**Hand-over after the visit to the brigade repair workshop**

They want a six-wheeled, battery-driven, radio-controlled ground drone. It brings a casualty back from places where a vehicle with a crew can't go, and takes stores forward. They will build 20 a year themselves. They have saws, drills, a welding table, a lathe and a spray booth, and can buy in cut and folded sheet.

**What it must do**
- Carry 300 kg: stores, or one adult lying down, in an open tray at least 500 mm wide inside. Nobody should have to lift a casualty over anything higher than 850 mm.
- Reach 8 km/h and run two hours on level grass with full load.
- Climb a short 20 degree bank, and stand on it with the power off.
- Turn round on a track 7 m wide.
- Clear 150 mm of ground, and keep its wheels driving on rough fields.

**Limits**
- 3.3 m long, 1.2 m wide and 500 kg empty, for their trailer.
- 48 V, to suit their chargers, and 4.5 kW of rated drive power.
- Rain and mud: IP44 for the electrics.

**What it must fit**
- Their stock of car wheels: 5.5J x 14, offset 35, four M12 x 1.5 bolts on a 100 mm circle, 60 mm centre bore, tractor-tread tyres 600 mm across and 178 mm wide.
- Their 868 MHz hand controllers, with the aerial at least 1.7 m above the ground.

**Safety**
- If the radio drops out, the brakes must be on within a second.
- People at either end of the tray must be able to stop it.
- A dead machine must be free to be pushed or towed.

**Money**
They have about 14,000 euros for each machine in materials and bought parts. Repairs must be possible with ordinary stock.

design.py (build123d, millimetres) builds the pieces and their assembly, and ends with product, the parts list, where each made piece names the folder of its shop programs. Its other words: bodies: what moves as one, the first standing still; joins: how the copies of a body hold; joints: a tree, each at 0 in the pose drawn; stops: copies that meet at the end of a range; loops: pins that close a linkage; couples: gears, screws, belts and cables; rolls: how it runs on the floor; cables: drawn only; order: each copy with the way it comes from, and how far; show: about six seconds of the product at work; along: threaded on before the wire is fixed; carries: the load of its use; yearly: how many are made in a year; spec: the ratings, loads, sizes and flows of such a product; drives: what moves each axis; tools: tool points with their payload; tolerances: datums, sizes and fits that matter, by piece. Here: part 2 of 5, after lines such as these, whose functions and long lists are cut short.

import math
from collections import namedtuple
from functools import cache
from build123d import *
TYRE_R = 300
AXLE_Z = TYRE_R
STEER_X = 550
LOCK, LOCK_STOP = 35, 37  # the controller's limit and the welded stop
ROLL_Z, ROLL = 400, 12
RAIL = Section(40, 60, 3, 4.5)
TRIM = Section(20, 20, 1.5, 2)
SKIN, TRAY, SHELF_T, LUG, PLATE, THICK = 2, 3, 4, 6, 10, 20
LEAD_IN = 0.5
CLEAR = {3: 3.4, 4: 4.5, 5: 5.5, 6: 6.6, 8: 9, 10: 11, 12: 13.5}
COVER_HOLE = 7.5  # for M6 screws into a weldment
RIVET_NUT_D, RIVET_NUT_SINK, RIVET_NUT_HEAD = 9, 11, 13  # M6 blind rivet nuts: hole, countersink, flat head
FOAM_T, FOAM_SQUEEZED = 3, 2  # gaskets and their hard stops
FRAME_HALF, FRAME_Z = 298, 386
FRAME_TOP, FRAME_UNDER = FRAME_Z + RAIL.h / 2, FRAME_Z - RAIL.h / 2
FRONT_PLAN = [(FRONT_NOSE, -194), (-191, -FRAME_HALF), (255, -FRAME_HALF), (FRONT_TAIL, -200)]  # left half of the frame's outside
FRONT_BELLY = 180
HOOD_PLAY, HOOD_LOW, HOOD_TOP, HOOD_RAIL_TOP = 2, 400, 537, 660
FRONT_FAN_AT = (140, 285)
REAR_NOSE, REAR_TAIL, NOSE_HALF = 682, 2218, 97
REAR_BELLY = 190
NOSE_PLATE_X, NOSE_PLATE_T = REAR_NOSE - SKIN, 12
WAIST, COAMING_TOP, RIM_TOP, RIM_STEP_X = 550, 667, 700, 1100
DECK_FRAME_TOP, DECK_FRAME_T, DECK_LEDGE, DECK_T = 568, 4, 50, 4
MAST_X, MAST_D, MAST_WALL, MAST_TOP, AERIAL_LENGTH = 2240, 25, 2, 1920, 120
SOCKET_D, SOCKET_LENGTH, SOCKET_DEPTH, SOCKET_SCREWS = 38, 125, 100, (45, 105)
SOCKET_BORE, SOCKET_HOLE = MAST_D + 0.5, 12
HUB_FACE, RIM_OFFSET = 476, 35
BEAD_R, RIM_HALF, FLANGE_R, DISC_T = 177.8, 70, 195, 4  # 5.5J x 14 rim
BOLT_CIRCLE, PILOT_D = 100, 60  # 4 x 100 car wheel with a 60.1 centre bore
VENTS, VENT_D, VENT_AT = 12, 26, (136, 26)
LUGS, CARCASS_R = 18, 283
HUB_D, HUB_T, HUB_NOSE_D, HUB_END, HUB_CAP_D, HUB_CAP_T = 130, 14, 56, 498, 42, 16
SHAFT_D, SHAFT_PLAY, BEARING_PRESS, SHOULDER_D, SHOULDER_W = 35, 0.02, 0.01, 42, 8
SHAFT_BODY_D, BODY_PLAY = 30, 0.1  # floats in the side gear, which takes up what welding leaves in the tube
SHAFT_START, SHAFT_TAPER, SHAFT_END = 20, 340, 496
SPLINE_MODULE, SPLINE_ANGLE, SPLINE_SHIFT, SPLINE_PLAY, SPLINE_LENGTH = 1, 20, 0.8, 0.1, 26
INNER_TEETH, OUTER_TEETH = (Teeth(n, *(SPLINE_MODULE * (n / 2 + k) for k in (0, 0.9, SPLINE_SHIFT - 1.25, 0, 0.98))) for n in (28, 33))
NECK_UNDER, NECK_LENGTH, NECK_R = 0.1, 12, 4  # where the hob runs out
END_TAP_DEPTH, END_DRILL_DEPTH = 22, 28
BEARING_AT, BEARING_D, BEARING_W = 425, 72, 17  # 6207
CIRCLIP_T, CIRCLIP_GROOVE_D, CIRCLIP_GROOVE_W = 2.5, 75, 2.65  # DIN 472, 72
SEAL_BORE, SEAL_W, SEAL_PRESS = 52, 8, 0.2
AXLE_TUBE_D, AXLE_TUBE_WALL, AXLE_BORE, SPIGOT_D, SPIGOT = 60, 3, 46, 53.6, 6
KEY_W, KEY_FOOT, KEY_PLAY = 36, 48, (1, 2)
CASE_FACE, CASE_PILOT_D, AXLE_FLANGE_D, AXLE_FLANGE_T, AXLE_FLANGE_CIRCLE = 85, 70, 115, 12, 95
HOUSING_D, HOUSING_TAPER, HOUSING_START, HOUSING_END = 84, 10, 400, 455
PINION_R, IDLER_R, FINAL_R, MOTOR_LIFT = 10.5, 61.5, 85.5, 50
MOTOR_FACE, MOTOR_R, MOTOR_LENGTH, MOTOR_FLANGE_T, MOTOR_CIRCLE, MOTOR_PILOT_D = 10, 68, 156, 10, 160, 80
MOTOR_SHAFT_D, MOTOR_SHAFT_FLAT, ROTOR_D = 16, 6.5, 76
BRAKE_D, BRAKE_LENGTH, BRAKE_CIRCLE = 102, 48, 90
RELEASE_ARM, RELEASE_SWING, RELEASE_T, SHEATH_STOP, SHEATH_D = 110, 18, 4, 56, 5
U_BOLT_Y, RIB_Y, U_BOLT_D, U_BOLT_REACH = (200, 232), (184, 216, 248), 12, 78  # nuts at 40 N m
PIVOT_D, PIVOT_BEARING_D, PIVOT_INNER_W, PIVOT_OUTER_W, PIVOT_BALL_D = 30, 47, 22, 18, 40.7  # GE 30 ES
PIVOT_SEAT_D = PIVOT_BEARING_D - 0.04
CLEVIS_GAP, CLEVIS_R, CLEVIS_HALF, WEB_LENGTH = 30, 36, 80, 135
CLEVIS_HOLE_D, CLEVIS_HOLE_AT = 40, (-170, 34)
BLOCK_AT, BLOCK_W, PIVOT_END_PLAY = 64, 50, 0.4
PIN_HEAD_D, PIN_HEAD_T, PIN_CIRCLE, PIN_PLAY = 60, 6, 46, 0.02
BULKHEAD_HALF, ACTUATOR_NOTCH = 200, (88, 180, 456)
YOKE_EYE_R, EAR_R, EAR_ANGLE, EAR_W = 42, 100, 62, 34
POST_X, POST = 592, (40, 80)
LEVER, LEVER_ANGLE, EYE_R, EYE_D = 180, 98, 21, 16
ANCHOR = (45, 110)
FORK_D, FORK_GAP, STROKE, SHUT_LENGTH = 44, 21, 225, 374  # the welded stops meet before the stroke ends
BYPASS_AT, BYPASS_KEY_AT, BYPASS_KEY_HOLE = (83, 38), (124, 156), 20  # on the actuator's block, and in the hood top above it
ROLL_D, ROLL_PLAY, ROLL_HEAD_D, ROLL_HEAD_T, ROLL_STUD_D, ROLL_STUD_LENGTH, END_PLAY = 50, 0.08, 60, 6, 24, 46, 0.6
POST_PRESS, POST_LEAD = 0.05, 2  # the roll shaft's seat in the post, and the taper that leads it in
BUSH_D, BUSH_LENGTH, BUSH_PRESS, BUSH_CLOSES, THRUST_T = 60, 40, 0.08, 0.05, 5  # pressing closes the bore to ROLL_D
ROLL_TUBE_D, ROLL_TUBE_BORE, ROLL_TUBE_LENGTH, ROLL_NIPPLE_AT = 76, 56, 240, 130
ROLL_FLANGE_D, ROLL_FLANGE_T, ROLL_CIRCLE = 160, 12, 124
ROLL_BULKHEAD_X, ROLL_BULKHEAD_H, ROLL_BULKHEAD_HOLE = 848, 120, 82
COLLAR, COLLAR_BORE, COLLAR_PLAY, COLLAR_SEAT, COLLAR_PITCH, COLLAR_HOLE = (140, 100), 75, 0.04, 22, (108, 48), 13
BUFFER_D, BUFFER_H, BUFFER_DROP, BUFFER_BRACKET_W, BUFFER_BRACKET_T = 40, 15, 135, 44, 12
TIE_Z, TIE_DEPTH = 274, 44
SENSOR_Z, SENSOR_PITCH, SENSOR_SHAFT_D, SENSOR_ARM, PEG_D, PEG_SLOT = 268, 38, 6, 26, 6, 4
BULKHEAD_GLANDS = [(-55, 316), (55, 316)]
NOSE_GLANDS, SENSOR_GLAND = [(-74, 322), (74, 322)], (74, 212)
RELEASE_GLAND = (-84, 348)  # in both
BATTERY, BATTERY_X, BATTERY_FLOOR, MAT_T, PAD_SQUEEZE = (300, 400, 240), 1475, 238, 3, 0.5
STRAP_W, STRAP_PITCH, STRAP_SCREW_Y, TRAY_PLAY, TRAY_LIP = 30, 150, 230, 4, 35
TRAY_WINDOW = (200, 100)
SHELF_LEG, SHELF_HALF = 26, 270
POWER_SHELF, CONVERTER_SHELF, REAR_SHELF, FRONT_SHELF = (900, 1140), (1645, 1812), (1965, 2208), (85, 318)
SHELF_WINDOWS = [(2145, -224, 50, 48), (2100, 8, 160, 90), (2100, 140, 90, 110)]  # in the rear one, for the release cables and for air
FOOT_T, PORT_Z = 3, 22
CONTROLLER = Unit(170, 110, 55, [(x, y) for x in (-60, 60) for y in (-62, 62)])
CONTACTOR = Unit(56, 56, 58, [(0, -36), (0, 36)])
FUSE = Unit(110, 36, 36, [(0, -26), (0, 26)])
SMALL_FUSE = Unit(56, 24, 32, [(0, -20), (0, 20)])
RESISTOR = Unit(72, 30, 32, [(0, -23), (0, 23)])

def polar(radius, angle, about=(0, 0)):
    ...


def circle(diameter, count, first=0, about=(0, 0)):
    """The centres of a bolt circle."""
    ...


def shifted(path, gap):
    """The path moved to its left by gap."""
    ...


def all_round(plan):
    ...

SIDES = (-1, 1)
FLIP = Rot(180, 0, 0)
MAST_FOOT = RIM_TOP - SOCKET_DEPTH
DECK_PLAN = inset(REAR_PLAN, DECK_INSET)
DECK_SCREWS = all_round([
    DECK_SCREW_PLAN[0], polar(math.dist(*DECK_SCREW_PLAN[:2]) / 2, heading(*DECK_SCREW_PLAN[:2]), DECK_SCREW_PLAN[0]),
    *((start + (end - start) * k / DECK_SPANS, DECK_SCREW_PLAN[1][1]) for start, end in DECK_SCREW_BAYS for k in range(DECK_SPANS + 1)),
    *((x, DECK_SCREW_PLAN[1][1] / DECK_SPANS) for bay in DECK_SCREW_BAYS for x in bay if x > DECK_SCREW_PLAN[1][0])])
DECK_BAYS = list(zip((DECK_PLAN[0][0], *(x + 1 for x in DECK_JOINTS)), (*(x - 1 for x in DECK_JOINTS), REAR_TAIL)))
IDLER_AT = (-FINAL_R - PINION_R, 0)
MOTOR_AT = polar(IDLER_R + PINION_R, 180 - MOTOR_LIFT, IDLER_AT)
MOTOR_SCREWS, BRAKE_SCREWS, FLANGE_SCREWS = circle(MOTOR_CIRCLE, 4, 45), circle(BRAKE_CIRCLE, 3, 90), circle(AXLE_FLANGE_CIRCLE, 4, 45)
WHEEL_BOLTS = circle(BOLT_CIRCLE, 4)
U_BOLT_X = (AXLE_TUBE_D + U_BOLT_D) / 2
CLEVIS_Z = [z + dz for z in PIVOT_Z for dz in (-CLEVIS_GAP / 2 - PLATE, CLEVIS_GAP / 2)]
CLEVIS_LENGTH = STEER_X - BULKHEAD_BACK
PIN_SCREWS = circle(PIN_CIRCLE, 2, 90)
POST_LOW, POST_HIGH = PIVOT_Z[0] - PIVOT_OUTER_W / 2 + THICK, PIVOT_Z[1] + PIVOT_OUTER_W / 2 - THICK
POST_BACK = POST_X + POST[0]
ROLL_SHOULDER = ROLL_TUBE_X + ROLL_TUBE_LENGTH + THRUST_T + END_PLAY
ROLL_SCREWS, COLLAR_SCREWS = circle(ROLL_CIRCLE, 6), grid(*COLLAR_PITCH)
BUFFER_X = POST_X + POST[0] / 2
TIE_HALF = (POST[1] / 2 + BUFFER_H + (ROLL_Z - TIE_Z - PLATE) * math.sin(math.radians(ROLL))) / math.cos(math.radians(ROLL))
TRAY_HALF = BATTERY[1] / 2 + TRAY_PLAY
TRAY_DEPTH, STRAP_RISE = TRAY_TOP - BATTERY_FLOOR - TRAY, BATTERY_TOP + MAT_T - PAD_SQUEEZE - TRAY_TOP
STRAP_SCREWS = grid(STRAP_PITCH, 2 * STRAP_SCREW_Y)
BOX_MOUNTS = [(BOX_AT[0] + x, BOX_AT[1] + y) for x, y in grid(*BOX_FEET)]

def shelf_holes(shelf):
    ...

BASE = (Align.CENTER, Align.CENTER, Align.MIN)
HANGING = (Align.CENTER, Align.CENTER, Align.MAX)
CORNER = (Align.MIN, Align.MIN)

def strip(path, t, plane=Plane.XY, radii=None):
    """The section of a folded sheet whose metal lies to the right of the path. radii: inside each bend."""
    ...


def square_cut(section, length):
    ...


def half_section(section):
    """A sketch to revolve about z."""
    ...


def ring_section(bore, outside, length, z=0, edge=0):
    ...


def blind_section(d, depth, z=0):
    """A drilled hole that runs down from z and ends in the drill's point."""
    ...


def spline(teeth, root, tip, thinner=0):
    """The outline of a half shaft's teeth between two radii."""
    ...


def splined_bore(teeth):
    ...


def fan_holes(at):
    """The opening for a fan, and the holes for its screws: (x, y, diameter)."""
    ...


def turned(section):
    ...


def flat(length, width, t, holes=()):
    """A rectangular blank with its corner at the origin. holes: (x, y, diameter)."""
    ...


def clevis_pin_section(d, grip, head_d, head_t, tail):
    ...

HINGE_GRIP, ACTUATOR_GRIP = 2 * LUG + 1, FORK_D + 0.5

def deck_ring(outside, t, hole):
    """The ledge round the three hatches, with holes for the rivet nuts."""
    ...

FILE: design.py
def make_deck_gasket():
    return deck_ring([*DECK_PLAN[:2], (REAR_TAIL - 2, DECK_PLAN[1][1])], FOAM_T, RIVET_NUT_HEAD + 1)


def deck_panel(start, end):
    with BuildPart() as piece:
        with BuildSketch() as outline:
            Polygon(*all_round([*DECK_PLAN[:2], (REAR_TAIL, DECK_PLAN[1][1])]))
            with Locations((start, 0)):
                Rectangle(end - start, 2 * FRAME_HALF, align=(Align.MIN, Align.CENTER), mode=Mode.INTERSECT)
            fillet(outline.vertices(), 4)
            with Locations(*[(x, y) for x, y in DECK_SCREWS if start < x < end]):
                Circle(COVER_HOLE / 2, mode=Mode.SUBTRACT)
        extrude(amount=DECK_T)
    return piece.part


def make_front_deck():
    return deck_panel(*DECK_BAYS[0])


def make_middle_deck():
    return deck_panel(*DECK_BAYS[1])


def make_rear_deck():
    return deck_panel(*DECK_BAYS[2])


def make_deck_post():
    return square_cut(TRIM, DECK_FRAME_TOP - DECK_FRAME_T - FRAME_TOP)


SOCKET = [(SOCKET_HOLE / 2, 0, LEAD_IN), (SOCKET_D / 2, 0, 1), (SOCKET_D / 2, SOCKET_LENGTH, 1), (SOCKET_BORE / 2, SOCKET_LENGTH, 1),
          (SOCKET_BORE / 2, SOCKET_LENGTH - SOCKET_DEPTH), (SOCKET_HOLE / 2, SOCKET_LENGTH - SOCKET_DEPTH)]


def make_mast_socket():
    with BuildPart() as piece:
        revolve(half_section(SOCKET), Axis.Z)
        with Locations(Plane.YZ.offset(SOCKET_D / 2)), Locations(*[(0, z) for z in SOCKET_SCREWS]):
            Hole(3, depth=SOCKET_D / 4)
    return piece.part


def make_mast():
    return turned(ring_section(MAST_D - 2 * MAST_WALL, MAST_D, MAST_TOP - AERIAL_LENGTH - MAST_FOOT))


def make_aerial():
    plug = MAST_D / 2 - MAST_WALL - 0.15
    return turned([(0, -25), (plug, -25, 1), (plug, 0), (MAST_D / 2, 0), (MAST_D / 2, AERIAL_LENGTH, 4), (0, AERIAL_LENGTH)])


# ================================================================ wheels
def make_tyre():
    """Tubeless carcass with a tractor tread, about y; the chevrons point the way it rolls."""
    shoulder, crown = (87, 268), TYRE_R - 5
    lug = [(-17, -12), (-5, -15), (46, 18), (64, 48), (67, 96), (51, 96), (47, 52), (31, 28)]
    with BuildSketch(Plane.YZ) as outside:
        with BuildLine():
            Polyline((0, BEAD_R), (RIM_HALF, BEAD_R), (RIM_HALF, BEAD_R + 12), (RIM_HALF + 4, FLANGE_R + 1), (80, 199), (80, 204))
            ThreePointArc((80, 204), (87, 232), (86, 260))
            Polyline((86, 260), (89, 262), (89, 266), shoulder)
            Spline(shoulder, (74, 277), (40, CARCASS_R - 1.5), (0, CARCASS_R), tangents=((-0.6, 1), (-1, 0)))
            Line((0, CARCASS_R), (0, BEAD_R))
        make_face()
        mirror(about=Plane.YZ)
    with BuildSketch(Plane.YZ) as air:
        with BuildLine():
            Polyline((0, CARCASS_R - 10), (0, BEAD_R - 5), (RIM_HALF - 14, BEAD_R - 5), (RIM_HALF - 12, FLANGE_R))
            Spline((RIM_HALF - 12, FLANGE_R), (75, 218), (78, 250), (60, 268), (0, CARCASS_R - 10), tangents=((0.6, 1), (-1, 0)))
        make_face()
        mirror(about=Plane.YZ)
    with BuildPart() as cleat:
        with BuildSketch(Plane.YZ):
            with BuildLine():
                Polyline((-80, crown), (-80, 264), (87.5, 264), (80, crown))
                ThreePointArc((80, crown), (0, TYRE_R), (-80, crown))
            make_face()
        revolve(axis=Axis.Y)
        for z, grow in ((CARCASS_R - 33, 11), (TYRE_R + 2, -1)):
            with BuildSketch(Plane.XY.offset(z)) as plan:
                Polygon(*shifted([lug[-1], *lug, lug[0]], -grow)[1:-1])
                fillet(plan.vertices().filter_by(lambda corner: 5 < corner.Y < 80), 25)
        loft(mode=Mode.INTERSECT)
    with BuildPart() as piece:
        revolve(outside.sketch, Axis.Y)
        hands = (cleat.part, mirror(cleat.part, Plane.XZ, mode=Mode.PRIVATE))
        add([Rot(0, 180 * k / LUGS, 0) * hands[k % 2] for k in range(2 * LUGS)])
        revolve(air.sketch, Axis.Y, mode=Mode.SUBTRACT)
    return piece.part


WELL_R = BEAD_R - 17
VALVE = Rot(0, 0, -45) * Pos(WELL_R + 7, 0, 9) * Rot(0, -35, 0)


def make_rim():
    """A pressed disc in a rolled drop-centre rim, about z; z = 0 lies on the hub."""
    out, back = RIM_HALF - RIM_OFFSET, -RIM_HALF - RIM_OFFSET
    bed = [(FLANGE_R, back - 11), (FLANGE_R, back - 4), (BEAD_R + 12, back), (BEAD_R, back), (BEAD_R, back + 24), (WELL_R + 10, back + 30),
           (WELL_R + 10, -50), (WELL_R, -40),
           (WELL_R, 4), (BEAD_R, 16), (BEAD_R, out), (BEAD_R + 12, out), (FLANGE_R, out + 4), (FLANGE_R, out + 11)]
    face = [(66, DISC_T), (80, 14), (96, 33), (114, 41), (128, 34), (142, 20), (WELL_R - 6, 0)]
    inside = shifted(face, -DISC_T)
    with BuildPart() as piece:
        revolve(half_section(bed + shifted(bed, 3)[::-1]), Axis.Z)
        with BuildSketch(Plane.XZ):
            with BuildLine():
                Spline(*face)
                Polyline(face[-1], (WELL_R - 2, -4), (WELL_R - 2, -22), (WELL_R - 7, -22), inside[-1])
                Spline(*inside[1:][::-1], (68, 0))
                Polyline((68, 0), (PILOT_D / 2 + 0.05, 0), (PILOT_D / 2 + 0.05, DISC_T), face[0])
            make_face()
        revolve(axis=Axis.Z)
        with PolarLocations(0, VENTS), Locations(Pos(VENT_AT[0], 0, VENT_AT[1]) * Rot(0, 45, 0)):
            Cylinder(VENT_D / 2, 20, mode=Mode.SUBTRACT)
        with Locations(*[(x, y, DISC_T) for x, y in WHEEL_BOLTS]):
            CounterSinkHole(7, 9, depth=2 * DISC_T, counter_sink_angle=60)
        with Locations(VALVE):
            Cylinder(5.75, 14, mode=Mode.SUBTRACT)
    return piece.part


def make_valve():
    return turned([(0, -3), (5.75, -3), (5.75, 5), (3.5, 18), (3.5, 24), (4.5, 24), (4.5, 34, 1), (0, 34)])


def make_wheel_bolt():
    """M12 x 1.5 with a 60 degree seat."""
    with BuildPart() as piece:
        revolve(half_section([(0, -20), (6, -20, 0.8), (6, -3 * math.sqrt(3) + 1.8), (7.04, -3.4), (10.5, 1.5 * math.sqrt(3)), (10.5, 4), (0, 4)]),
                Axis.Z)
        with BuildSketch(Plane.XY.offset(4)):
            RegularPolygon(8.5, 6, major_radius=False)
        extrude(amount=10)
    return piece.part


HUB_START, HUB_SPLINE = BEARING_AT + BEARING_W - HUB_FACE, SHAFT_END - SPLINE_LENGTH - HUB_FACE
HUB = [(SHAFT_D / 2, HUB_START, LEAD_IN), (SHOULDER_D / 2 + 2, HUB_START), (SHOULDER_D / 2 + 2, HUB_START + 2), (SEAL_BORE / 2, HUB_START + 2, 1),
       (SEAL_BORE / 2, -HUB_T), (HUB_D / 2, -HUB_T, 1), (HUB_D / 2, 0, 1),
       (PILOT_D / 2, 0), (PILOT_D / 2, 8, 1), (HUB_NOSE_D / 2, 8), (HUB_NOSE_D / 2, HUB_END - HUB_FACE, 2),
       (OUTER_TEETH.bore, HUB_END - HUB_FACE, LEAD_IN), (OUTER_TEETH.bore, HUB_SPLINE, LEAD_IN), (SHAFT_D / 2, HUB_SPLINE)]
CAP_SEAT = 5
HUB_CAP = [(CLEAR[12] / 2, 0), (HUB_CAP_D / 2, 0, LEAD_IN), (HUB_CAP_D / 2, HUB_CAP_T, 2), (10, HUB_CAP_T, LEAD_IN), (10, CAP_SEAT),
           (CLEAR[12] / 2, CAP_SEAT)]


def make_hub():
    with BuildPart() as piece:
        revolve(half_section(HUB), Axis.Z)
        with BuildSketch(Plane.XY.offset(HUB_SPLINE)):
            Polygon(*splined_bore(OUTER_TEETH))
        extrude(amount=HUB_END - HUB_FACE - HUB_SPLINE, mode=Mode.SUBTRACT)
        with Locations(*WHEEL_BOLTS):
            Hole(6)
    return piece.part


def make_hub_cap():
    return turned(HUB_CAP)


# ================================================================ axles
BODY_R, SEAT_R, BEARING_SEAT_R = (SHAFT_BODY_D - BODY_PLAY) / 2, (SHAFT_D - SHAFT_PLAY) / 2, (SHAFT_D + BEARING_PRESS) / 2
INNER_NECK, OUTER_NECK = SHAFT_START + SPLINE_LENGTH + NECK_LENGTH / 2, SHAFT_END - SPLINE_LENGTH - NECK_LENGTH / 2
SPLINES = [(INNER_TEETH, SHAFT_START, INNER_NECK), (OUTER_TEETH, SHAFT_END, OUTER_NECK)]
HALF_SHAFT = [(0, SHAFT_START), (INNER_TEETH.tip, SHAFT_START, 1), (INNER_TEETH.tip, INNER_NECK - 1), (BODY_R, INNER_NECK + 1), (BODY_R, SHAFT_TAPER),
              (SHOULDER_D / 2, BEARING_AT - SHOULDER_W), (SHOULDER_D / 2, BEARING_AT, LEAD_IN), (BEARING_SEAT_R, BEARING_AT),
              (BEARING_SEAT_R, BEARING_AT + BEARING_W), (SEAT_R, BEARING_AT + BEARING_W + 1), (SEAT_R, OUTER_NECK - 1),
              (OUTER_TEETH.tip, OUTER_NECK + 1), (OUTER_TEETH.tip, SHAFT_END, 1), (0, SHAFT_END)]


def make_half_shaft():
    """Thickest at the wheel bearing, where the wheel's side force bends it most."""
    with BuildPart() as piece:
        revolve(half_section(HALF_SHAFT), Axis.Z)
        for teeth, end, neck in SPLINES:
            with BuildSketch(Plane.XZ):
                with Locations((teeth.root - NECK_UNDER, neck)):
                    RectangleRounded(10, NECK_LENGTH, NECK_R, align=(Align.MIN, Align.CENTER))
            revolve(axis=Axis.Z, mode=Mode.SUBTRACT)
            with BuildSketch(Plane.XY.offset(end)):
                Circle(teeth.tip + 1)
                Polygon(*spline(teeth, teeth.root, teeth.tip + 0.05, SPLINE_PLAY), mode=Mode.SUBTRACT)
            extrude(amount=neck - end, mode=Mode.SUBTRACT)
        with Locations((0, 0, SHAFT_END)):
            Hole(6, depth=END_TAP_DEPTH)
        revolve(half_section(blind_section(10.2, END_DRILL_DEPTH, SHAFT_END)), Axis.Z, mode=Mode.SUBTRACT)
        with Locations((0, 0, SHAFT_START)):
            Cone(2.6, 0, 4.5, align=BASE, mode=Mode.SUBTRACT)  # centre hole
    return piece.part


def make_axle_tube():
    return turned(ring_section(AXLE_TUBE_D - 2 * AXLE_TUBE_WALL, AXLE_TUBE_D, HOUSING_START - CASE_FACE - AXLE_FLANGE_T))


def make_axle_key():
    """Stands on the axle tube and enters the saddle: it centres and clocks the axle, and takes its torque. The origin is on the axle."""
    top = FRAME_UNDER - AXLE_Z + 3
    with BuildPart() as piece:
        with BuildSketch() as outline:
            Polygon((-KEY_FOOT / 2, 0), (KEY_FOOT / 2, 0), (KEY_FOOT / 2, AXLE_TUBE_D / 2), (KEY_W / 2, top - 2 * LUG), (KEY_W / 2, top),
                    (-KEY_W / 2, top), (-KEY_W / 2, top - 2 * LUG), (-KEY_FOOT / 2, AXLE_TUBE_D / 2))
            chamfer(outline.vertices().group_by(Axis.Y)[-1], 3)
            Circle(AXLE_TUBE_D / 2, mode=Mode.SUBTRACT)
        extrude(amount=PLATE)
    return piece.part


AXLE_FLANGE = [(AXLE_BORE / 2, -SPIGOT, LEAD_IN), (CASE_PILOT_D / 2 - 0.025, -SPIGOT, 1), (CASE_PILOT_D / 2 - 0.025, 0),
               (AXLE_FLANGE_D / 2, 0, LEAD_IN), (AXLE_FLANGE_D / 2, AXLE_FLANGE_T, LEAD_IN),
               (SPIGOT_D / 2, AXLE_FLANGE_T), (SPIGOT_D / 2, AXLE_FLANGE_T + SPIGOT, 1), (AXLE_BORE / 2, AXLE_FLANGE_T + SPIGOT, LEAD_IN)]


def make_axle_flange():
    with BuildPart() as piece:
        revolve(half_section(AXLE_FLANGE), Axis.Z)
        with Locations(*FLANGE_SCREWS):
            Hole(CLEAR[10] / 2)
    return piece.part


SEAT_Z, MOUTH_Z = BEARING_AT - HOUSING_START, HOUSING_END - HOUSING_START
BEARING_HOUSING = [(AXLE_BORE / 2, -SPIGOT, LEAD_IN), (SPIGOT_D / 2, -SPIGOT, 1), (SPIGOT_D / 2, 0), (HOUSING_D / 2 - HOUSING_TAPER, 0),
                   (HOUSING_D / 2, HOUSING_TAPER), (HOUSING_D / 2, MOUTH_Z, 1), (BEARING_D / 2, MOUTH_Z, 1),
                   (BEARING_D / 2, SEAT_Z), (BEARING_D / 2 - 3, SEAT_Z), (BEARING_D / 2 - 3, SEAT_Z - 3), (AXLE_BORE / 2, SEAT_Z - 3)]
CIRCLIP_GROOVE = ring_section(BEARING_D - 2, CIRCLIP_GROOVE_D, CIRCLIP_GROOVE_W, SEAT_Z + BEARING_W)


def make_bearing_housing():
    with BuildPart() as piece:
        revolve(half_section(BEARING_HOUSING), Axis.Z)
        revolve(half_section(CIRCLIP_GROOVE), Axis.Z, mode=Mode.SUBTRACT)
    return piece.part


def make_bearing_inner():
    return turned(ring_section(SHAFT_D, 47, BEARING_W, edge=LEAD_IN))


def make_bearing_outer():
    """With its balls, cage and seals, which stand back from the faces."""
    return turned([(23.55, 1), (31, 1), (31, 0), (BEARING_D / 2, 0, LEAD_IN), (BEARING_D / 2, BEARING_W, LEAD_IN), (31, BEARING_W),
                   (31, BEARING_W - 1), (23.55, BEARING_W - 1)])


def make_circlip():
    with BuildPart() as piece:
        revolve(half_section(ring_section(BEARING_D - 7, CIRCLIP_GROOVE_D, CIRCLIP_T)), Axis.Z, 335)
    return piece.part


def make_lip_seal():
    lip, out = (SEAL_BORE - SEAL_PRESS) / 2, (BEARING_D + SEAL_PRESS) / 2
    return turned([(lip, 1), (lip + 2, 1), (lip + 2, SEAL_W - 2), (out - 2, SEAL_W - 2), (out - 2, 0), (out, 0, LEAD_IN), (out, SEAL_W),
                   (lip + 1, SEAL_W), (lip, 3)])


def make_u_bolt():
    """Round the axle tube from below; the origin is on the axle."""
    with BuildPart() as piece:
        with BuildLine(Plane.XZ):
            Line((-U_BOLT_X, U_BOLT_REACH), (-U_BOLT_X, 0))
            ThreePointArc((-U_BOLT_X, 0), (0, -U_BOLT_X), (U_BOLT_X, 0))
            Line((U_BOLT_X, 0), (U_BOLT_X, U_BOLT_REACH))
        with BuildSketch(Plane.XY.offset(U_BOLT_REACH)):
            with Locations((-U_BOLT_X, 0)):
                Circle(U_BOLT_D / 2)
        sweep()
    return piece.part


# The bought reducers: z runs along the axle to the left, y is up. Gears are drawn at their pitch circles
CHAMBER, FIRST_STAGE, SECOND_STAGE, CAGE_R, CAGE_HALF, JOURNAL_R, JOURNAL_END = (-68, -12), (-64, 20), (-40, 22), 46, 34, 27, 76
CASE_WALL, CASE_PLAY = 6, 0.05


def gear_chamber(grow, z):
    with BuildSketch(Plane.XY.offset(z)) as outline:
        Circle(FINAL_R + grow)
        with Locations(IDLER_AT):
            Circle(IDLER_R + grow)
        with Locations(MOTOR_AT):
            Circle(MOTOR_PILOT_D / 2 + 2 + grow)
        Polygon((0, FINAL_R + grow), (MOTOR_AT[0], MOTOR_AT[1] + MOTOR_PILOT_D / 2 + grow), MOTOR_AT, (IDLER_AT[0], -IDLER_R - grow),
                (0, -FINAL_R - grow))
    return outline.sketch


def make_reducer_case():
    low, high = CHAMBER[0] - CASE_WALL, CHAMBER[1] + CASE_WALL
    with BuildPart() as piece:
        extrude(gear_chamber(4 + CASE_WALL, low), amount=high - low, dir=(0, 0, 1))
        Cylinder(AXLE_FLANGE_D / 2 + 2, 2 * CASE_FACE)
        with BuildSketch(Plane.XY.offset(MOTOR_FACE - 20)):
            with Locations(MOTOR_AT):
                RectangleRounded(2 * MOTOR_R, 2 * MOTOR_R, 11)
        extrude(amount=20)
        for angle in (-90, -30, 30, 90):
            with BuildSketch(Plane.XZ.rotated((0, 0, angle))):
                Polygon((CAGE_R, high), (FINAL_R + 6, high), (AXLE_FLANGE_D / 2, CASE_FACE - 25), (CAGE_R, CASE_FACE - 25))
            extrude(amount=3, both=True)
        with Locations((0, FINAL_R + CASE_WALL, -40)):
            Cylinder(7, 14, rotation=(-90, 0, 0), align=BASE)  # breather
        extrude(gear_chamber(4, CHAMBER[0]), amount=CHAMBER[1] - CHAMBER[0], dir=(0, 0, 1), mode=Mode.SUBTRACT)
        Cylinder(CAGE_R + 3, 2 * CAGE_HALF + 12, mode=Mode.SUBTRACT)
        Cylinder(JOURNAL_R + CASE_PLAY, 2 * CASE_FACE, mode=Mode.SUBTRACT)
        with Locations(Pos(0, 0, CASE_FACE), FLIP * Pos(0, 0, CASE_FACE)):
            Hole(CASE_PILOT_D / 2, depth=SPIGOT + 1)
            with Locations(*FLANGE_SCREWS):
                Hole(5, depth=15)
        with Locations((*IDLER_AT, (low + high) / 2)):
            Cylinder(8.5 + CASE_PLAY, high - low - 3, mode=Mode.SUBTRACT)
        with Locations((*MOTOR_AT, MOTOR_FACE)):
            Hole(MOTOR_PILOT_D / 2, depth=3)
            Hole(PINION_R + CASE_PLAY, depth=MOTOR_FACE - low - 1.5)
            with Locations(*MOTOR_SCREWS):
                Hole(4, depth=18)
    return piece.part


def motor_shaft(z, play=0):
    """The motor shaft's section, with its driving flat."""
    with BuildSketch(Plane.XY.offset(z)) as section:
        Circle(MOTOR_SHAFT_D / 2 + play)
        with Locations((MOTOR_SHAFT_FLAT + play, 0)):
            Rectangle(MOTOR_SHAFT_D, MOTOR_SHAFT_D, align=(Align.MIN, Align.CENTER), mode=Mode.SUBTRACT)
    return section.sketch


def make_input_pinion():
    low, high = CHAMBER[0] - CASE_WALL + 1.6, MOTOR_FACE - 3.5
    with BuildPart() as piece:
        revolve(half_section([(0, low), (PINION_R, low), (PINION_R, CHAMBER[1] - 4), (PINION_R + 4, CHAMBER[1] - 4), (PINION_R + 4, CHAMBER[1] - 0.1),
                              (PINION_R, CHAMBER[1] - 0.1), (PINION_R, high), (0, high)]), Axis.Z)
        extrude(motor_shaft(high, 0.02), amount=-30, mode=Mode.SUBTRACT)
    return piece.part


def make_idler_gear():
    low, high, (first, width) = CHAMBER[0] - CASE_WALL + 1.6, CHAMBER[1] + CASE_WALL - 1.6, FIRST_STAGE
    wheel, pinion = IDLER_R - 0.2, PINION_R - 0.2
    return turned([(0, low), (8.5, low), (8.5, first), (wheel, first, 1), (wheel, first + width, 1), (wheel - 10, first + width),
                   (wheel - 12, first + 8), (20, first + 8),
                   (pinion, first + width), (pinion, CHAMBER[1] - 1), (8.5, CHAMBER[1] - 1), (8.5, high), (0, high)])


def final_wheel():
    """With the cage of the differential."""
    start, width = SECOND_STAGE
    return turned([(20.05, -JOURNAL_END), (JOURNAL_R, -JOURNAL_END), (JOURNAL_R, CHAMBER[0] + 0.1), (JOURNAL_R + 4, CHAMBER[0] + 0.1),
                   (JOURNAL_R + 4, start), (FINAL_R, start, 1), (FINAL_R, start + width, 1), (FINAL_R - 10, start + width),
                   (FINAL_R - 12, start + 10), (CAGE_R, start + 10), (CAGE_R, CAGE_HALF, 6), (JOURNAL_R + 4, CAGE_HALF),
                   (JOURNAL_R + 4, CAGE_HALF + 5.9), (JOURNAL_R, CAGE_HALF + 5.9), (JOURNAL_R, JOURNAL_END), (20.05, JOURNAL_END),
                   (20.05, 26.1), (38, 26.1), (38, -26.1), (20.05, -26.1)])


def make_differential():
    """The front one is open: a cross pin with two bevel pinions."""
    with BuildPart() as piece:
        add(final_wheel())
        Cylinder(7, 2 * CAGE_R - 4, rotation=(90, 0, 0))
        with Locations(Rot(90, 0, 0), Rot(-90, 0, 0)), Locations((0, 0, 22)):
            Cone(12, 22, 12, align=BASE)
    return piece.part


def make_locker_cage():
    """The other two lock: a spider drives a sprung dog ring on each side, and a cam lifts the ring of a wheel that runs ahead."""
    with BuildPart() as piece:
        add(final_wheel())
        revolve(half_section(ring_section(36, 2 * CAGE_R - 4, 24.8, -12.4)), Axis.Z)  # its dog teeth aren't drawn
    return piece.part


def side_member(face):
    """What drives a half shaft from inside the cage."""
    spline_end = SHAFT_START + SPLINE_LENGTH
    bore = [(SHAFT_BODY_D / 2, JOURNAL_END, LEAD_IN), (SHAFT_BODY_D / 2, spline_end), (INNER_TEETH.bore, spline_end, LEAD_IN),
            (INNER_TEETH.bore, SHAFT_START - 2), (0, SHAFT_START - 2)]
    with BuildPart() as piece:
        revolve(half_section([(0, 12.5), *face, (33, 26), (20, 26), (20, JOURNAL_END), *bore]), Axis.Z)
        with BuildSketch(Plane.XY.offset(SHAFT_START - 2)):
            Polygon(*splined_bore(INNER_TEETH))
        extrude(amount=SPLINE_LENGTH + 2, mode=Mode.SUBTRACT)
    return piece.part


def make_side_gear():
    return side_member([(22, 12.5), (33, 22)])


def make_locker_dog():
    return side_member([(33, 12.5)])


STACK = (45, 70)  # where the motor's laminations start, and their length
OUTLET = (MOTOR_R + 14, 10, 126)  # the face of the motor's terminal box

def make_motor_stator():
    """Finned housing with its winding, end shields, flange and terminal box; z = 0 lies on the reducer."""
    start, length = STACK
    gap = ROTOR_D / 2 + 0.6
    with BuildPart() as piece:
        with BuildSketch():
            RectangleRounded(2 * MOTOR_R, 2 * MOTOR_R, 11)
            with Locations(*MOTOR_SCREWS):
                Circle(CLEAR[8] / 2, mode=Mode.SUBTRACT)
        extrude(amount=MOTOR_FLANGE_T)
        revolve(half_section([(0, -2.5), (MOTOR_PILOT_D / 2 - 0.02, -2.5), (MOTOR_PILOT_D / 2 - 0.02, 0), (MOTOR_R - 8, 0),
                              (MOTOR_R - 8, MOTOR_LENGTH, 3), (0, MOTOR_LENGTH)]), Axis.Z)
        with BuildSketch(Plane.XY.offset(MOTOR_FLANGE_T)):
            with PolarLocations(MOTOR_R - 5, 24):
                Rectangle(10, 3)
        extrude(amount=MOTOR_LENGTH - 2 * MOTOR_FLANGE_T)
        with Locations(OUTLET):
            Box(28, 44, 52, align=(Align.MAX, Align.CENTER, Align.CENTER))
        revolve(half_section([(0, -3), (10.05, -3), (10.05, 16), (52, 16), (52, start - 16), (gap + 3, start - 16), (gap, start),
                              (gap, start + length), (gap + 3, start + length + 16),
                              (52, start + length + 16), (52, MOTOR_LENGTH - 14), (10.05, MOTOR_LENGTH - 14), (10.05, MOTOR_LENGTH),
                              (0, MOTOR_LENGTH)]), Axis.Z, mode=Mode.SUBTRACT)
        with Locations(*[(x, y, MOTOR_LENGTH) for x, y in BRAKE_SCREWS]):
            Hole(2.5, depth=13)
    return piece.part


def make_motor_rotor():
    start, length = STACK
    with BuildPart() as piece:
        revolve(half_section([(0, -2.5), (10, -2.5), (10, 16.1), (14, 16.1), (14, start), (ROTOR_D / 2, start), (ROTOR_D / 2, start + length),
                              (14, start + length),
                              (14, MOTOR_LENGTH - 14.1), (10, MOTOR_LENGTH - 14.1), (10, MOTOR_LENGTH), (0, MOTOR_LENGTH)]), Axis.Z)
        extrude(motor_shaft(-2.5), amount=-29)
        extrude(motor_shaft(MOTOR_LENGTH), amount=22)
    return piece.part


BRAKE_OUTLET = Rot(0, 0, 45) * Pos(BRAKE_D / 2 + 8, 0, 24)
RELEASE_Z = BRAKE_LENGTH + 0.5 + RELEASE_T / 2  # the plane of the release lever and its cable


def make_brake_magnet():
    """Friction plate, spring-loaded armature and coil in one can, with the stop for the release cable's sheath."""
    with BuildPart() as piece:
        revolve(half_section([(16, 0), (BRAKE_D / 2, 0), (BRAKE_D / 2, BRAKE_LENGTH, LEAD_IN), (16, BRAKE_LENGTH), (16, 34.1), (19.1, 34.1),
                              (19.1, 29.9), (16, 29.9), (16, 14.2), (39, 14.2), (39, 5.8), (16, 5.8)]), Axis.Z)
        with BuildSketch(Plane.XY.offset(BRAKE_LENGTH - 1)):
            Polygon((5, -40), (SHEATH_STOP - 12, -RELEASE_ARM - 6), (SHEATH_STOP, -RELEASE_ARM - 6), (SHEATH_STOP, -RELEASE_ARM + 6), (30, -32))
        extrude(amount=-RELEASE_T)
        with Locations((SHEATH_STOP - 6, -RELEASE_ARM, RELEASE_Z)):
            Box(12, 12, 12)
            Cylinder(SHEATH_D / 2, 12, rotation=(0, 90, 0), mode=Mode.SUBTRACT)
        with Locations(BRAKE_OUTLET):
            Box(10, 16, 16, align=(Align.MAX, Align.CENTER, Align.CENTER))
        with Locations(*BRAKE_SCREWS):
            Hole(CLEAR[5] / 2)
    return piece.part


def make_brake_lever():
    """Its cam lifts the armature; let go, the brake's springs turn it back. The arm lies along x."""
    with BuildPart() as piece:
        revolve(half_section([(0, 30), (19, 30), (19, 34), (15.95, 34), (15.95, RELEASE_Z), (0, RELEASE_Z)]), Axis.Z)
        with BuildSketch(Plane.XY.offset(RELEASE_Z)):
            Circle(20)
            with Locations((RELEASE_ARM / 2, 0)):
                SlotCenterToCenter(RELEASE_ARM, 12)
        extrude(amount=RELEASE_T / 2, both=True)
    return piece.part


def make_brake_disc():
    with BuildPart() as piece:
        revolve(half_section([(0, 1), (14, 1), (14, 6), (38, 6), (38, 14), (14, 14), (14, 20), (0, 20)]), Axis.Z)
        extrude(motor_shaft(0, 0.02), amount=22, mode=Mode.SUBTRACT)
    return piece.part


# ================================================================ centre joint
def make_front_bulkhead():
    """Seen from behind, with z = 0 on the frame; the hood shuts on its top edge."""
    left, right, sill = ACTUATOR_NOTCH
    with BuildPart() as piece:
        with BuildSketch():
            with Locations((0, FRONT_BELLY + SKIN)):
                Rectangle(2 * BULKHEAD_HALF, HOOD_TOP - SKIN - FRONT_BELLY - SKIN, align=(Align.CENTER, Align.MIN))
            with Locations(((left + right) / 2, sill)):
                RectangleRounded(right - left, HOOD_TOP, 15, align=(Align.CENTER, Align.MIN), mode=Mode.SUBTRACT)
            with Locations(*BULKHEAD_GLANDS):
                Circle(10, mode=Mode.SUBTRACT)
            for y, z, d in [(*RELEASE_GLAND, 12), *fan_holes(FRONT_FAN_AT)]:
                with Locations((y, z)):
                    Circle(d / 2, mode=Mode.SUBTRACT)
        extrude(amount=PLATE)
    return piece.part


def make_clevis_plate():
    """All four are alike: the outer two take the pin's screws, and the angle sensor's peg floats in the slot of the second."""
    lean = math.degrees(math.asin((CLEVIS_HALF - CLEVIS_R) / CLEVIS_LENGTH))
    with BuildPart() as piece:
        with BuildSketch():
            Circle(CLEVIS_R)
            Polygon(*all_round([(-CLEVIS_LENGTH, -CLEVIS_HALF), polar(CLEVIS_R, lean - 90)]))
            Circle(PIVOT_D / 2, mode=Mode.SUBTRACT)
            with Locations(*PIN_SCREWS):
                Circle(3, mode=Mode.SUBTRACT)
            with Locations((-SENSOR_ARM, 0)):
                SlotCenterToCenter(PEG_SLOT, PEG_D, mode=Mode.SUBTRACT)
            with Locations(*all_round([CLEVIS_HOLE_AT])):
                Circle(CLEVIS_HOLE_D / 2, mode=Mode.SUBTRACT)
        extrude(amount=PLATE)
    return piece.part


def make_clevis_web():
    height = CLEVIS_Z[2] - CLEVIS_Z[1] - PLATE
    with BuildPart() as piece:
        with BuildSketch():
            Rectangle(WEB_LENGTH, height, align=CORNER)
            with Locations((WEB_LENGTH, height / 2)):
                Circle(height / 3, mode=Mode.SUBTRACT)
        extrude(amount=PLATE / 2, both=True)
    return piece.part


def make_clevis_block():
    """Ties each pair of clevis plates; the lower one's flanks stop the yoke's ears. +y points to the steering axis."""
    flank = math.radians(EAR_ANGLE - LOCK_STOP)
    near, far = (reach * math.tan(flank) - EAR_W / 2 / math.cos(flank) for reach in (BLOCK_AT, BLOCK_AT + BLOCK_W))
    with BuildPart() as piece:
        with BuildSketch():
            Polygon((-far, -BLOCK_W / 2), (far, -BLOCK_W / 2), (near, BLOCK_W / 2), (-near, BLOCK_W / 2))
        extrude(amount=CLEVIS_GAP / 2, both=True)
    return piece.part


def make_anchor_beam():
    return square_cut(RAIL, 2 * (FRAME_HALF - 2 * RAIL.r))


def make_anchor_lug():
    front = -RAIL.w / 2 + RAIL.r - ANCHOR[0]
    with BuildPart() as piece:
        with BuildSketch():
            Circle(EYE_R)
            Polygon(*all_round([(front, -2 * EYE_R), (front + 25, -2 * EYE_R), polar(EYE_R, -62)]))
        extrude(amount=THICK)
        with Locations((0, 0, THICK)):
            CounterSinkHole(EYE_D / 2, EYE_D / 2 + LEAD_IN, counter_sink_angle=90)
    return piece.part


LUG_SHOULDER_D = PIVOT_BEARING_D - 4
LUG_NIPPLE = Pos(0, -YOKE_EYE_R, THICK - PIVOT_OUTER_W / 2) * Rot(90, 0, 0)


def yoke_lug(arms):
    """The eye round one steering bearing, which goes in from +z; a nipple on its left flank greases it."""
    with BuildPart() as piece:
        with BuildSketch():
            Circle(YOKE_EYE_R)
            with Locations((-15, 0)):
                Rectangle(POST_BACK - STEER_X + 15, 2 * YOKE_EYE_R, align=(Align.MIN, Align.CENTER))
            add(arms)
        extrude(amount=THICK)
        with Locations((0, 0, THICK)):
            CounterBoreHole(LUG_SHOULDER_D / 2, PIVOT_SEAT_D / 2, PIVOT_OUTER_W)
            Cone(PIVOT_SEAT_D / 2, PIVOT_SEAT_D / 2 + LEAD_IN, LEAD_IN, align=HANGING, mode=Mode.SUBTRACT)
        with Locations(LUG_NIPPLE):
            Hole(3, depth=8)
            Hole(2.5, depth=YOKE_EYE_R - LUG_SHOULDER_D / 2 + 2)
    return piece.part


def make_lower_lug():
    with BuildSketch() as ears:
        for side in SIDES:
            with Locations(Rot(0, 0, 180 + side * EAR_ANGLE)):
                RectangleRounded(EAR_R, EAR_W, 4, align=(Align.MIN, Align.CENTER))
    return yoke_lug(ears.sketch)


def make_upper_lug():
    eye = polar(LEVER, LEVER_ANGLE)
    with BuildSketch() as lever:
        Polygon(polar(YOKE_EYE_R - 4, LEVER_ANGLE + 90), (POST_BACK - STEER_X - 10, YOKE_EYE_R - 2), polar(EYE_R, LEVER_ANGLE - 72, eye),
                polar(EYE_R, LEVER_ANGLE + 84, eye))
        with Locations(eye):
            Circle(EYE_R)
    with BuildPart() as piece:
        add(yoke_lug(lever.sketch))
        with Locations((*eye, THICK)):
            CounterSinkHole(EYE_D / 2, EYE_D / 2 + LEAD_IN, counter_sink_angle=90)
    return piece.part


def make_yoke_post():
    """Along x; the roll shaft is pressed in from +z, at the origin."""
    with BuildPart() as piece:
        with Locations((POST_LOW - ROLL_Z, 0, 0)):
            Box(POST_HIGH - POST_LOW, POST[1], POST[0], align=(Align.MIN, Align.CENTER, Align.MAX))
        CounterSinkHole(ROLL_D / 2, ROLL_D / 2 + LEAD_IN, counter_sink_angle=90)
    return piece.part


ROLL_LENGTH = ROLL_SHOULDER - POST_X
POST_SEAT_R, ROLL_JOURNAL_R = (ROLL_D + POST_PRESS) / 2, (ROLL_D - ROLL_PLAY) / 2
ROLL_SHAFT = [(0, -ROLL_HEAD_T), (ROLL_HEAD_D / 2, -ROLL_HEAD_T, 1), (ROLL_HEAD_D / 2, 0), (POST_SEAT_R, 0),
              (POST_SEAT_R, POST[0] - POST_LEAD), (ROLL_JOURNAL_R, POST[0]), (ROLL_JOURNAL_R, ROLL_LENGTH, 1),
              (ROLL_STUD_D / 2, ROLL_LENGTH), (ROLL_STUD_D / 2, ROLL_LENGTH + ROLL_STUD_LENGTH, 2), (0, ROLL_LENGTH + ROLL_STUD_LENGTH)]


def make_roll_shaft():
    """Its tight seat in the post carries the bending between the bodies; a 5 mm fillet weld round its head keeps it there."""
    return turned(ROLL_SHAFT)


COLLAR_SEAT_R = (COLLAR_BORE - COLLAR_PLAY) / 2
ROLL_TUBE = [(BUSH_D / 2, 0, 1), (ROLL_TUBE_D / 2, 0, 1), (ROLL_TUBE_D / 2, ROLL_TUBE_LENGTH - COLLAR_SEAT),
             (COLLAR_SEAT_R, ROLL_TUBE_LENGTH - COLLAR_SEAT), (COLLAR_SEAT_R, ROLL_TUBE_LENGTH, 1), (BUSH_D / 2, ROLL_TUBE_LENGTH, 1),
             (BUSH_D / 2, ROLL_TUBE_LENGTH - BUSH_LENGTH),
             (ROLL_TUBE_BORE / 2, ROLL_TUBE_LENGTH - BUSH_LENGTH), (ROLL_TUBE_BORE / 2, BUSH_LENGTH), (BUSH_D / 2, BUSH_LENGTH)]
ROLL_NIPPLE = Pos(0, ROLL_TUBE_D / 2, ROLL_NIPPLE_AT) * Rot(-90, 0, 0)


def make_roll_housing():
    with BuildPart() as piece:
        revolve(half_section(ROLL_TUBE), Axis.Z)
        with Locations(ROLL_NIPPLE):
            Hole(3, depth=ROLL_TUBE_D / 4)
    return piece.part


def make_roll_flange():
    with BuildPart() as piece:
        with BuildSketch():
            Circle(ROLL_FLANGE_D / 2)
            Circle(ROLL_TUBE_D / 2 + 0.2, mode=Mode.SUBTRACT)
            with Locations(*ROLL_SCREWS):
                Circle(CLEAR[12] / 2, mode=Mode.SUBTRACT)
        extrude(amount=ROLL_FLANGE_T)
    return piece.part


def make_roll_collar():
    """Fits the housing's tail, finds its own place on the bulkhead, and is screwed tight there."""
    with BuildPart() as piece:
        with BuildSketch():
            RectangleRounded(*COLLAR, 20)
            Circle(COLLAR_BORE / 2, mode=Mode.SUBTRACT)
            with Locations(*COLLAR_SCREWS):
                Circle(COLLAR_HOLE / 2, mode=Mode.SUBTRACT)
        extrude(amount=PLATE)
    return piece.part


ROLL_BUSH = ring_section(ROLL_D + BUSH_CLOSES, BUSH_D + BUSH_PRESS, BUSH_LENGTH, edge=LEAD_IN)
THRUST_WASHER = ring_section(ROLL_D + 0.5, ROLL_TUBE_D, THRUST_T, edge=LEAD_IN)
THRUST_PLATE = ring_section(ROLL_STUD_D + 0.5, ROLL_TUBE_D, PLATE, edge=LEAD_IN)
PIVOT_SPACER = ring_section(PIVOT_D + 0.2, PIVOT_D + 6, (CLEVIS_GAP - PIVOT_INNER_W - PIVOT_END_PLAY) / 2, edge=0.3)


def make_roll_bush():
    return turned(ROLL_BUSH)


def make_thrust_washer():
    return turned(THRUST_WASHER)


def make_thrust_plate():
    return turned(THRUST_PLATE)


def make_pivot_spacer():
    """Outside each ball, so that weight presses the bearing onto its shoulder; faced to suit the weldments."""
    return turned(PIVOT_SPACER)


def make_nose_plate():
    """Seen from behind; the roll housing is screwed to its front."""
    with BuildPart() as piece:
        with BuildSketch():
            with Locations((0, REAR_BELLY + SKIN)):
                Rectangle(2 * NOSE_HALF, WAIST - REAR_BELLY - SKIN, align=(Align.CENTER, Align.MIN))
            with Locations((0, ROLL_Z)):
                Circle(ROLL_TUBE_D / 2 + 0.3, mode=Mode.SUBTRACT)
                with Locations(*ROLL_SCREWS):
                    Circle(6, mode=Mode.SUBTRACT)
            with Locations(*NOSE_GLANDS):
                Circle(10, mode=Mode.SUBTRACT)
            with Locations(SENSOR_GLAND, RELEASE_GLAND):
                Circle(6, mode=Mode.SUBTRACT)
        extrude(amount=NOSE_PLATE_T)
    return piece.part


def make_roll_bulkhead():
    with BuildPart() as piece:
        with BuildSketch():
            inner = FRAME_HALF - RAIL.w
            low, high = FRAME_UNDER - ROLL_Z, FRAME_TOP - ROLL_Z
            Polygon((-inner, low), (-60, -ROLL_BULKHEAD_H / 2), (60, -ROLL_BULKHEAD_H / 2), (inner, low), (inner, high), (60, ROLL_BULKHEAD_H / 2),
                    (-60, ROLL_BULKHEAD_H / 2), (-inner, high))
            Circle(ROLL_BULKHEAD_HOLE / 2, mode=Mode.SUBTRACT)
            with Locations(*COLLAR_SCREWS):
                Circle(5, mode=Mode.SUBTRACT)
            with Locations(*[(side * 165, (low + high) / 4) for side in SIDES]):
                SlotOverall(110, 34, mode=Mode.SUBTRACT)
        extrude(amount=PLATE)
    return piece.part


def make_buffer_bracket():
    """The origin is under the buffer; x runs to the nose plate."""
    with BuildPart() as piece:
        with BuildSketch():
            Circle(BUFFER_BRACKET_W / 2)
            Rectangle(NOSE_PLATE_X - BUFFER_X, BUFFER_BRACKET_W, align=(Align.MIN, Align.CENTER))
            Circle(4, mode=Mode.SUBTRACT)
        extrude(amount=-BUFFER_BRACKET_T)
    return piece.part


def make_buffer_tie():
    """Joins the two brackets behind the yoke's post."""
    return flat(TIE_DEPTH, 2 * TIE_HALF, PLATE)


def make_roll_buffer():
    return turned([(0, -BUFFER_BRACKET_T), (4, -BUFFER_BRACKET_T, LEAD_IN), (4, 0), (BUFFER_D / 2, 0), (BUFFER_D / 2, BUFFER_H, 2), (0, BUFFER_H)])


PIN_LENGTH = CLEVIS_GAP + 2 * PLATE
STEERING_PIN = [(0, -PIN_LENGTH), ((PIVOT_D - PIN_PLAY) / 2, -PIN_LENGTH, 1), ((PIVOT_D - PIN_PLAY) / 2, 0), (PIN_HEAD_D / 2, 0, LEAD_IN),
                (PIN_HEAD_D / 2, PIN_HEAD_T, LEAD_IN), (0, PIN_HEAD_T)]


def make_steering_pin():
    """Its head is screwed to the clevis, so it turns with the front body."""
    with BuildPart() as piece:
        revolve(half_section(STEERING_PIN), Axis.Z)
        with Locations(*PIN_SCREWS):
            Hole(CLEAR[6] / 2)
    return piece.part


def make_pivot_ball():
    with BuildPart() as piece:
        Sphere(PIVOT_BALL_D / 2)
        Box(PIVOT_BEARING_D, PIVOT_BEARING_D, PIVOT_INNER_W, mode=Mode.INTERSECT)
        Hole(PIVOT_D / 2)
    return piece.part


def make_pivot_race():
    with BuildPart() as piece:
        revolve(half_section(ring_section(PIVOT_D, PIVOT_BEARING_D, PIVOT_OUTER_W, -PIVOT_OUTER_W / 2, LEAD_IN)), Axis.Z)
        Sphere(PIVOT_BALL_D / 2 + 0.04, mode=Mode.SUBTRACT)
    return piece.part


ACTUATOR_PIN = clevis_pin_section(EYE_D - 0.05, ACTUATOR_GRIP, 24, 4, 6)
ACTUATOR_GROOVE = ring_section(12, EYE_D, 1.35, -ACTUATOR_GRIP - 1.35)  # for a DIN 6799 clip, size 12


def make_actuator_pin():
    with BuildPart() as piece:
        revolve(half_section(ACTUATOR_PIN), Axis.Z)
        revolve(half_section(ACTUATOR_GROOVE), Axis.Z, mode=Mode.SUBTRACT)
    return piece.part


FORK_DEPTH, ROD_D, ROD_LENGTH, PISTON_LENGTH, BARREL_END = 58, 30, 312, 20, 316
ACTUATOR_MOTOR = (215, 76)  # the tail of its motor


def fork():
    """An actuator's end round the pin at the origin; its root lies toward +x."""
    with BuildPart() as piece:
        Cylinder(18, FORK_D)
        Box(FORK_DEPTH, 36, FORK_D, align=(Align.MIN, Align.CENTER, Align.CENTER))
        Box(2 * (FORK_DEPTH - 8), 40, FORK_GAP, mode=Mode.SUBTRACT)
        Hole(EYE_D / 2)
    return piece.part


def make_actuator_body():
    """Cylinder, pump block with its valves, and motor."""
    bore_start = SHUT_LENGTH - ROD_LENGTH
    with BuildPart() as piece:
        add(fork())
        with BuildSketch(Plane.YZ.offset(FORK_DEPTH)):
            with Locations((ACTUATOR_MOTOR[1] / 2, 0)):
                SlotCenterToCenter(ACTUATOR_MOTOR[1], 74)
        extrude(amount=50)
        with Locations(Rot(0, 90, 0) * Pos(0, 0, FORK_DEPTH)):
            Cylinder(24, BARREL_END - FORK_DEPTH, align=BASE)
            with Locations((0, ACTUATOR_MOTOR[1], 0)):
                Cylinder(36, ACTUATOR_MOTOR[0] - FORK_DEPTH, align=BASE)
        with Locations((*BYPASS_AT, 37)):
            Cylinder(8, 8, align=BASE)
        with BuildSketch(Plane.XY.offset(45)):
            with Locations(BYPASS_AT):
                RegularPolygon(3, 6, major_radius=False)
        extrude(amount=-6, mode=Mode.SUBTRACT)
        with Locations(Rot(0, 90, 0) * Pos(0, 0, bore_start)):
            Cylinder(20, STROKE + PISTON_LENGTH, align=BASE, mode=Mode.SUBTRACT)
            Cylinder(ROD_D / 2 + 0.05, BARREL_END, align=BASE, mode=Mode.SUBTRACT)
    return piece.part


def make_actuator_rod():
    """The origin is on its pin; rod and piston lie toward +x."""
    with BuildPart() as piece:
        add(fork())
        with Locations(Rot(0, 90, 0) * Pos(0, 0, ROD_LENGTH)):
            Cylinder(ROD_D / 2, ROD_LENGTH - FORK_DEPTH, align=HANGING)
            Cylinder(19.95, PISTON_LENGTH, align=HANGING)
    return piece.part


SENSOR_SCREWS = circle(SENSOR_PITCH, 2, 90)


def make_sensor_bracket():
    with BuildPart() as piece:
        with BuildSketch():
            Circle(28)
            Rectangle(POST_X - STEER_X, 56, align=(Align.MIN, Align.CENTER))
            Circle(6.25, mode=Mode.SUBTRACT)
            Polygon(*all_round([(-30, -8.5), (0, -4.5)]), mode=Mode.SUBTRACT)  # lets the sensor's arm through
            with Locations(*SENSOR_SCREWS):
                Circle(2, mode=Mode.SUBTRACT)
        extrude(amount=LUG)
    return piece.part


def make_angle_sensor():
    with BuildPart() as piece:
        with BuildSketch():
            SlotCenterToCenter(SENSOR_PITCH, 12, rotation=90)
            with Locations(*SENSOR_SCREWS):
                Circle(CLEAR[4] / 2, mode=Mode.SUBTRACT)
        extrude(amount=FOOT_T)
        revolve(half_section([(0, -5), (6, -5), (6, 0), (14, 0), (14, 22, 1), (0, 22)]), Axis.Z)
        revolve(half_section([(0, -5), (3.03, -5), (3.03, 6), (10.1, 6), (10.1, 10.1), (0, 10.1)]), Axis.Z, mode=Mode.SUBTRACT)
    return piece.part


def make_sensor_shaft():
    """With its wiper, and an arm whose peg drops into the clevis plate's slot."""
    arm = CLEVIS_Z[1] + PLATE + 1.5 - SENSOR_Z - LUG
    with BuildPart() as piece:
        revolve(half_section([(0, arm), (SENSOR_SHAFT_D / 2, arm), (SENSOR_SHAFT_D / 2, 6.1), (10, 6.1), (10, 10), (0, 10)]), Axis.Z)
        with BuildSketch(Plane.XY.offset(arm)):
            with Locations((-SENSOR_ARM / 2, 0)):
                SlotCenterToCenter(SENSOR_ARM, 8)
        extrude(amount=3)
        with Locations((-SENSOR_ARM, 0, arm)):
            Cylinder(PEG_D / 2 - 0.03, 8, align=HANGING)
        chamfer(piece.edges().group_by(Axis.Z)[0], LEAD_IN)
    return piece.part


def make_grease_nipple():
    with BuildPart() as piece:
        revolve(half_section([(0, -5), (3, -5, LEAD_IN), (3, 4), (2, 6), (2, 8), (3.2, 9.5), (2, 12), (0, 12)]), Axis.Z)
        with BuildSketch():
            RegularPolygon(3.5, 6, major_radius=False)
        extrude(amount=4)
    return piece.part


# ================================================================ electrics
def flat_shelf(outline, holes, windows=()):
    with BuildPart() as piece:
        with BuildSketch() as sketch:
            Polygon(*outline)
            fillet(sketch.vertices(), 5)
            with Locations(*holes):
                Circle(2, mode=Mode.SUBTRACT)
            for x, y, length, width in windows:
                with Locations((x, y)):
                    RectangleRounded(length, width, 10, mode=Mode.SUBTRACT)
        extrude(amount=-SHELF_T)
    return piece.part


def raised_shelf(span, holes):
    """A channel that stands on both rails and clears the motor under it."""
    half = SHELF_HALF - SHELF_T
    with BuildPart() as piece:
        extrude(strip([(half, -SHELF_LEG), (half, -SHELF_T), (-half, -SHELF_T), (-half, -SHELF_LEG)], SHELF_T, Plane.YZ.offset(span[0])),
                amount=span[1] - span[0], dir=(1, 0, 0))
        with Locations(*holes):
            Hole(2)
    return piece.part


def make_front_shelf():
    start, end = FRONT_SHELF
    return flat_shelf([(start, -SHELF_HALF), (FRONT_PLAN[2][0] - 5, -SHELF_HALF), (end, -190), (end, 22), (start, 22)], shelf_holes("Front shelf"))


def make_rear_shelf():
    return flat_shelf(all_round([(x, -SHELF_HALF) for x in REAR_SHELF]), shelf_holes("Rear shelf") + BOX_MOUNTS, SHELF_WINDOWS)


def make_power_shelf():
    return raised_shelf(POWER_SHELF, shelf_holes("Power shelf"))


def make_converter_shelf():
    return raised_shelf(CONVERTER_SHELF, shelf_holes("Converter shelf"))


def make_battery_tray():
    """Hangs between the rails on its flanges; its walls and two lips cage the pack. z = 0 is its floor's top."""
    top, half_length = TRAY_DEPTH, BATTERY[0] / 2 + TRAY_PLAY
    fold = [(-SHELF_HALF, top), (-TRAY_HALF, top), (-TRAY_HALF, 0), (TRAY_HALF, 0), (TRAY_HALF, top), (SHELF_HALF, top)]
    with BuildPart() as piece:
        extrude(strip(fold, TRAY, Plane.YZ), amount=half_length - 4 * TRAY, both=True)
        extrude(strip([(-half_length, TRAY_LIP), (-half_length, 0), (half_length, 0), (half_length, TRAY_LIP)], TRAY, Plane.XZ),
                amount=TRAY_HALF - 30, both=True)
        with BuildSketch(Plane.XZ):
            with Locations((0, top / 2)):
                RectangleRounded(*TRAY_WINDOW, 20)
        extrude(amount=SHELF_HALF, both=True, mode=Mode.SUBTRACT)
        with Locations(*[(x, y, top) for x, y in STRAP_SCREWS]):
            CounterSinkHole(RIVET_NUT_D / 2, RIVET_NUT_SINK / 2, depth=TRAY, counter_sink_angle=90)
    return piece.part


def make_battery_mat():
    return flat(BATTERY[0] - 30, BATTERY[1] - 10, MAT_T)


def make_strap_pad():
    return flat(STRAP_W, BATTERY[1] - 20, MAT_T)


def make_battery_strap():
    """z = 0 lies on the tray's flanges; it springs down onto its pad."""
    rise, end = STRAP_RISE, STRAP_SCREW_Y + 13
    with BuildPart() as piece:
        extrude(strip([(end, 0), (TRAY_HALF, 0), (TRAY_HALF, rise), (-TRAY_HALF, rise), (-TRAY_HALF, 0), (-end, 0)], TRAY, Plane.YZ),
                amount=STRAP_W / 2, both=True)
        with Locations(*[(0, side * STRAP_SCREW_Y) for side in SIDES]):
            Hole(COVER_HOLE / 2)
    return piece.part


BATTERY_POSTS, CHARGE_PORT, POST_H = [(-125, -150), (-125, 150)], (125, 0), 26


def make_battery():
    with BuildPart() as piece:
        Box(*BATTERY, align=BASE)
        fillet(piece.edges().filter_by(Axis.Z), 12)
        with Locations(*[(x, y, BATTERY[2]) for x, y in (*BATTERY_POSTS, CHARGE_PORT)]):
            Cylinder(16, 8, align=BASE)
            Cylinder(9, POST_H, align=BASE)
        with Locations(*[(0, side * (BATTERY[1] / 2 - 30), BATTERY[2]) for side in SIDES]):
            Box(100, 24, 20, align=HANGING, mode=Mode.SUBTRACT)  # grips
    return piece.part


def unit_feet(unit):
    with BuildSketch() as feet:
        with Locations(*{(x, 0) for x, _ in unit.screws}):
            SlotCenterToCenter(2 * unit.screws[-1][1], 14, rotation=90)
        with Locations(*unit.screws):
            Circle(CLEAR[4] / 2, mode=Mode.SUBTRACT)
    return feet.sketch


def shelf_unit(unit, fins=0):
    """A bought unit with screw feet on its sides and a terminal block at each end."""
    with BuildPart() as piece:
        Box(unit.length - 16, unit.width, unit.height, align=BASE)
        fillet(piece.edges().filter_by(Axis.Z), 3)
        with Locations((0, 0, PORT_Z)):
            Box(unit.length, unit.width - 10, 16)
        extrude(unit_feet(unit), amount=FOOT_T)
        if fins:
            with Locations((0, 0, unit.height)), GridLocations(0, unit.width / (fins + 1), 1, fins):
                Box(unit.length - 16, unit.width / (fins + 1) - 3, unit.height - PORT_Z - 9, align=HANGING, mode=Mode.SUBTRACT)
    return piece.part


def make_motor_controller():
    return shelf_unit(CONTROLLER, fins=10)


STUD_R, STUD_H = 7, 18


def studded_unit(unit):
    """The same with two studs on top for the battery leads."""
    with BuildPart() as piece:
        add(shelf_unit(unit))
        with Locations(*[(0, side * unit.width / 4, unit.height) for side in SIDES]):
            Cylinder(STUD_R, STUD_H, align=BASE)
    return piece.part


def make_contactor():
    return studded_unit(CONTACTOR)


def make_main_fuse():
    return shelf_unit(FUSE)


def make_control_fuse():
    return shelf_unit(SMALL_FUSE)


def make_precharge_resistor():
    return shelf_unit(RESISTOR)
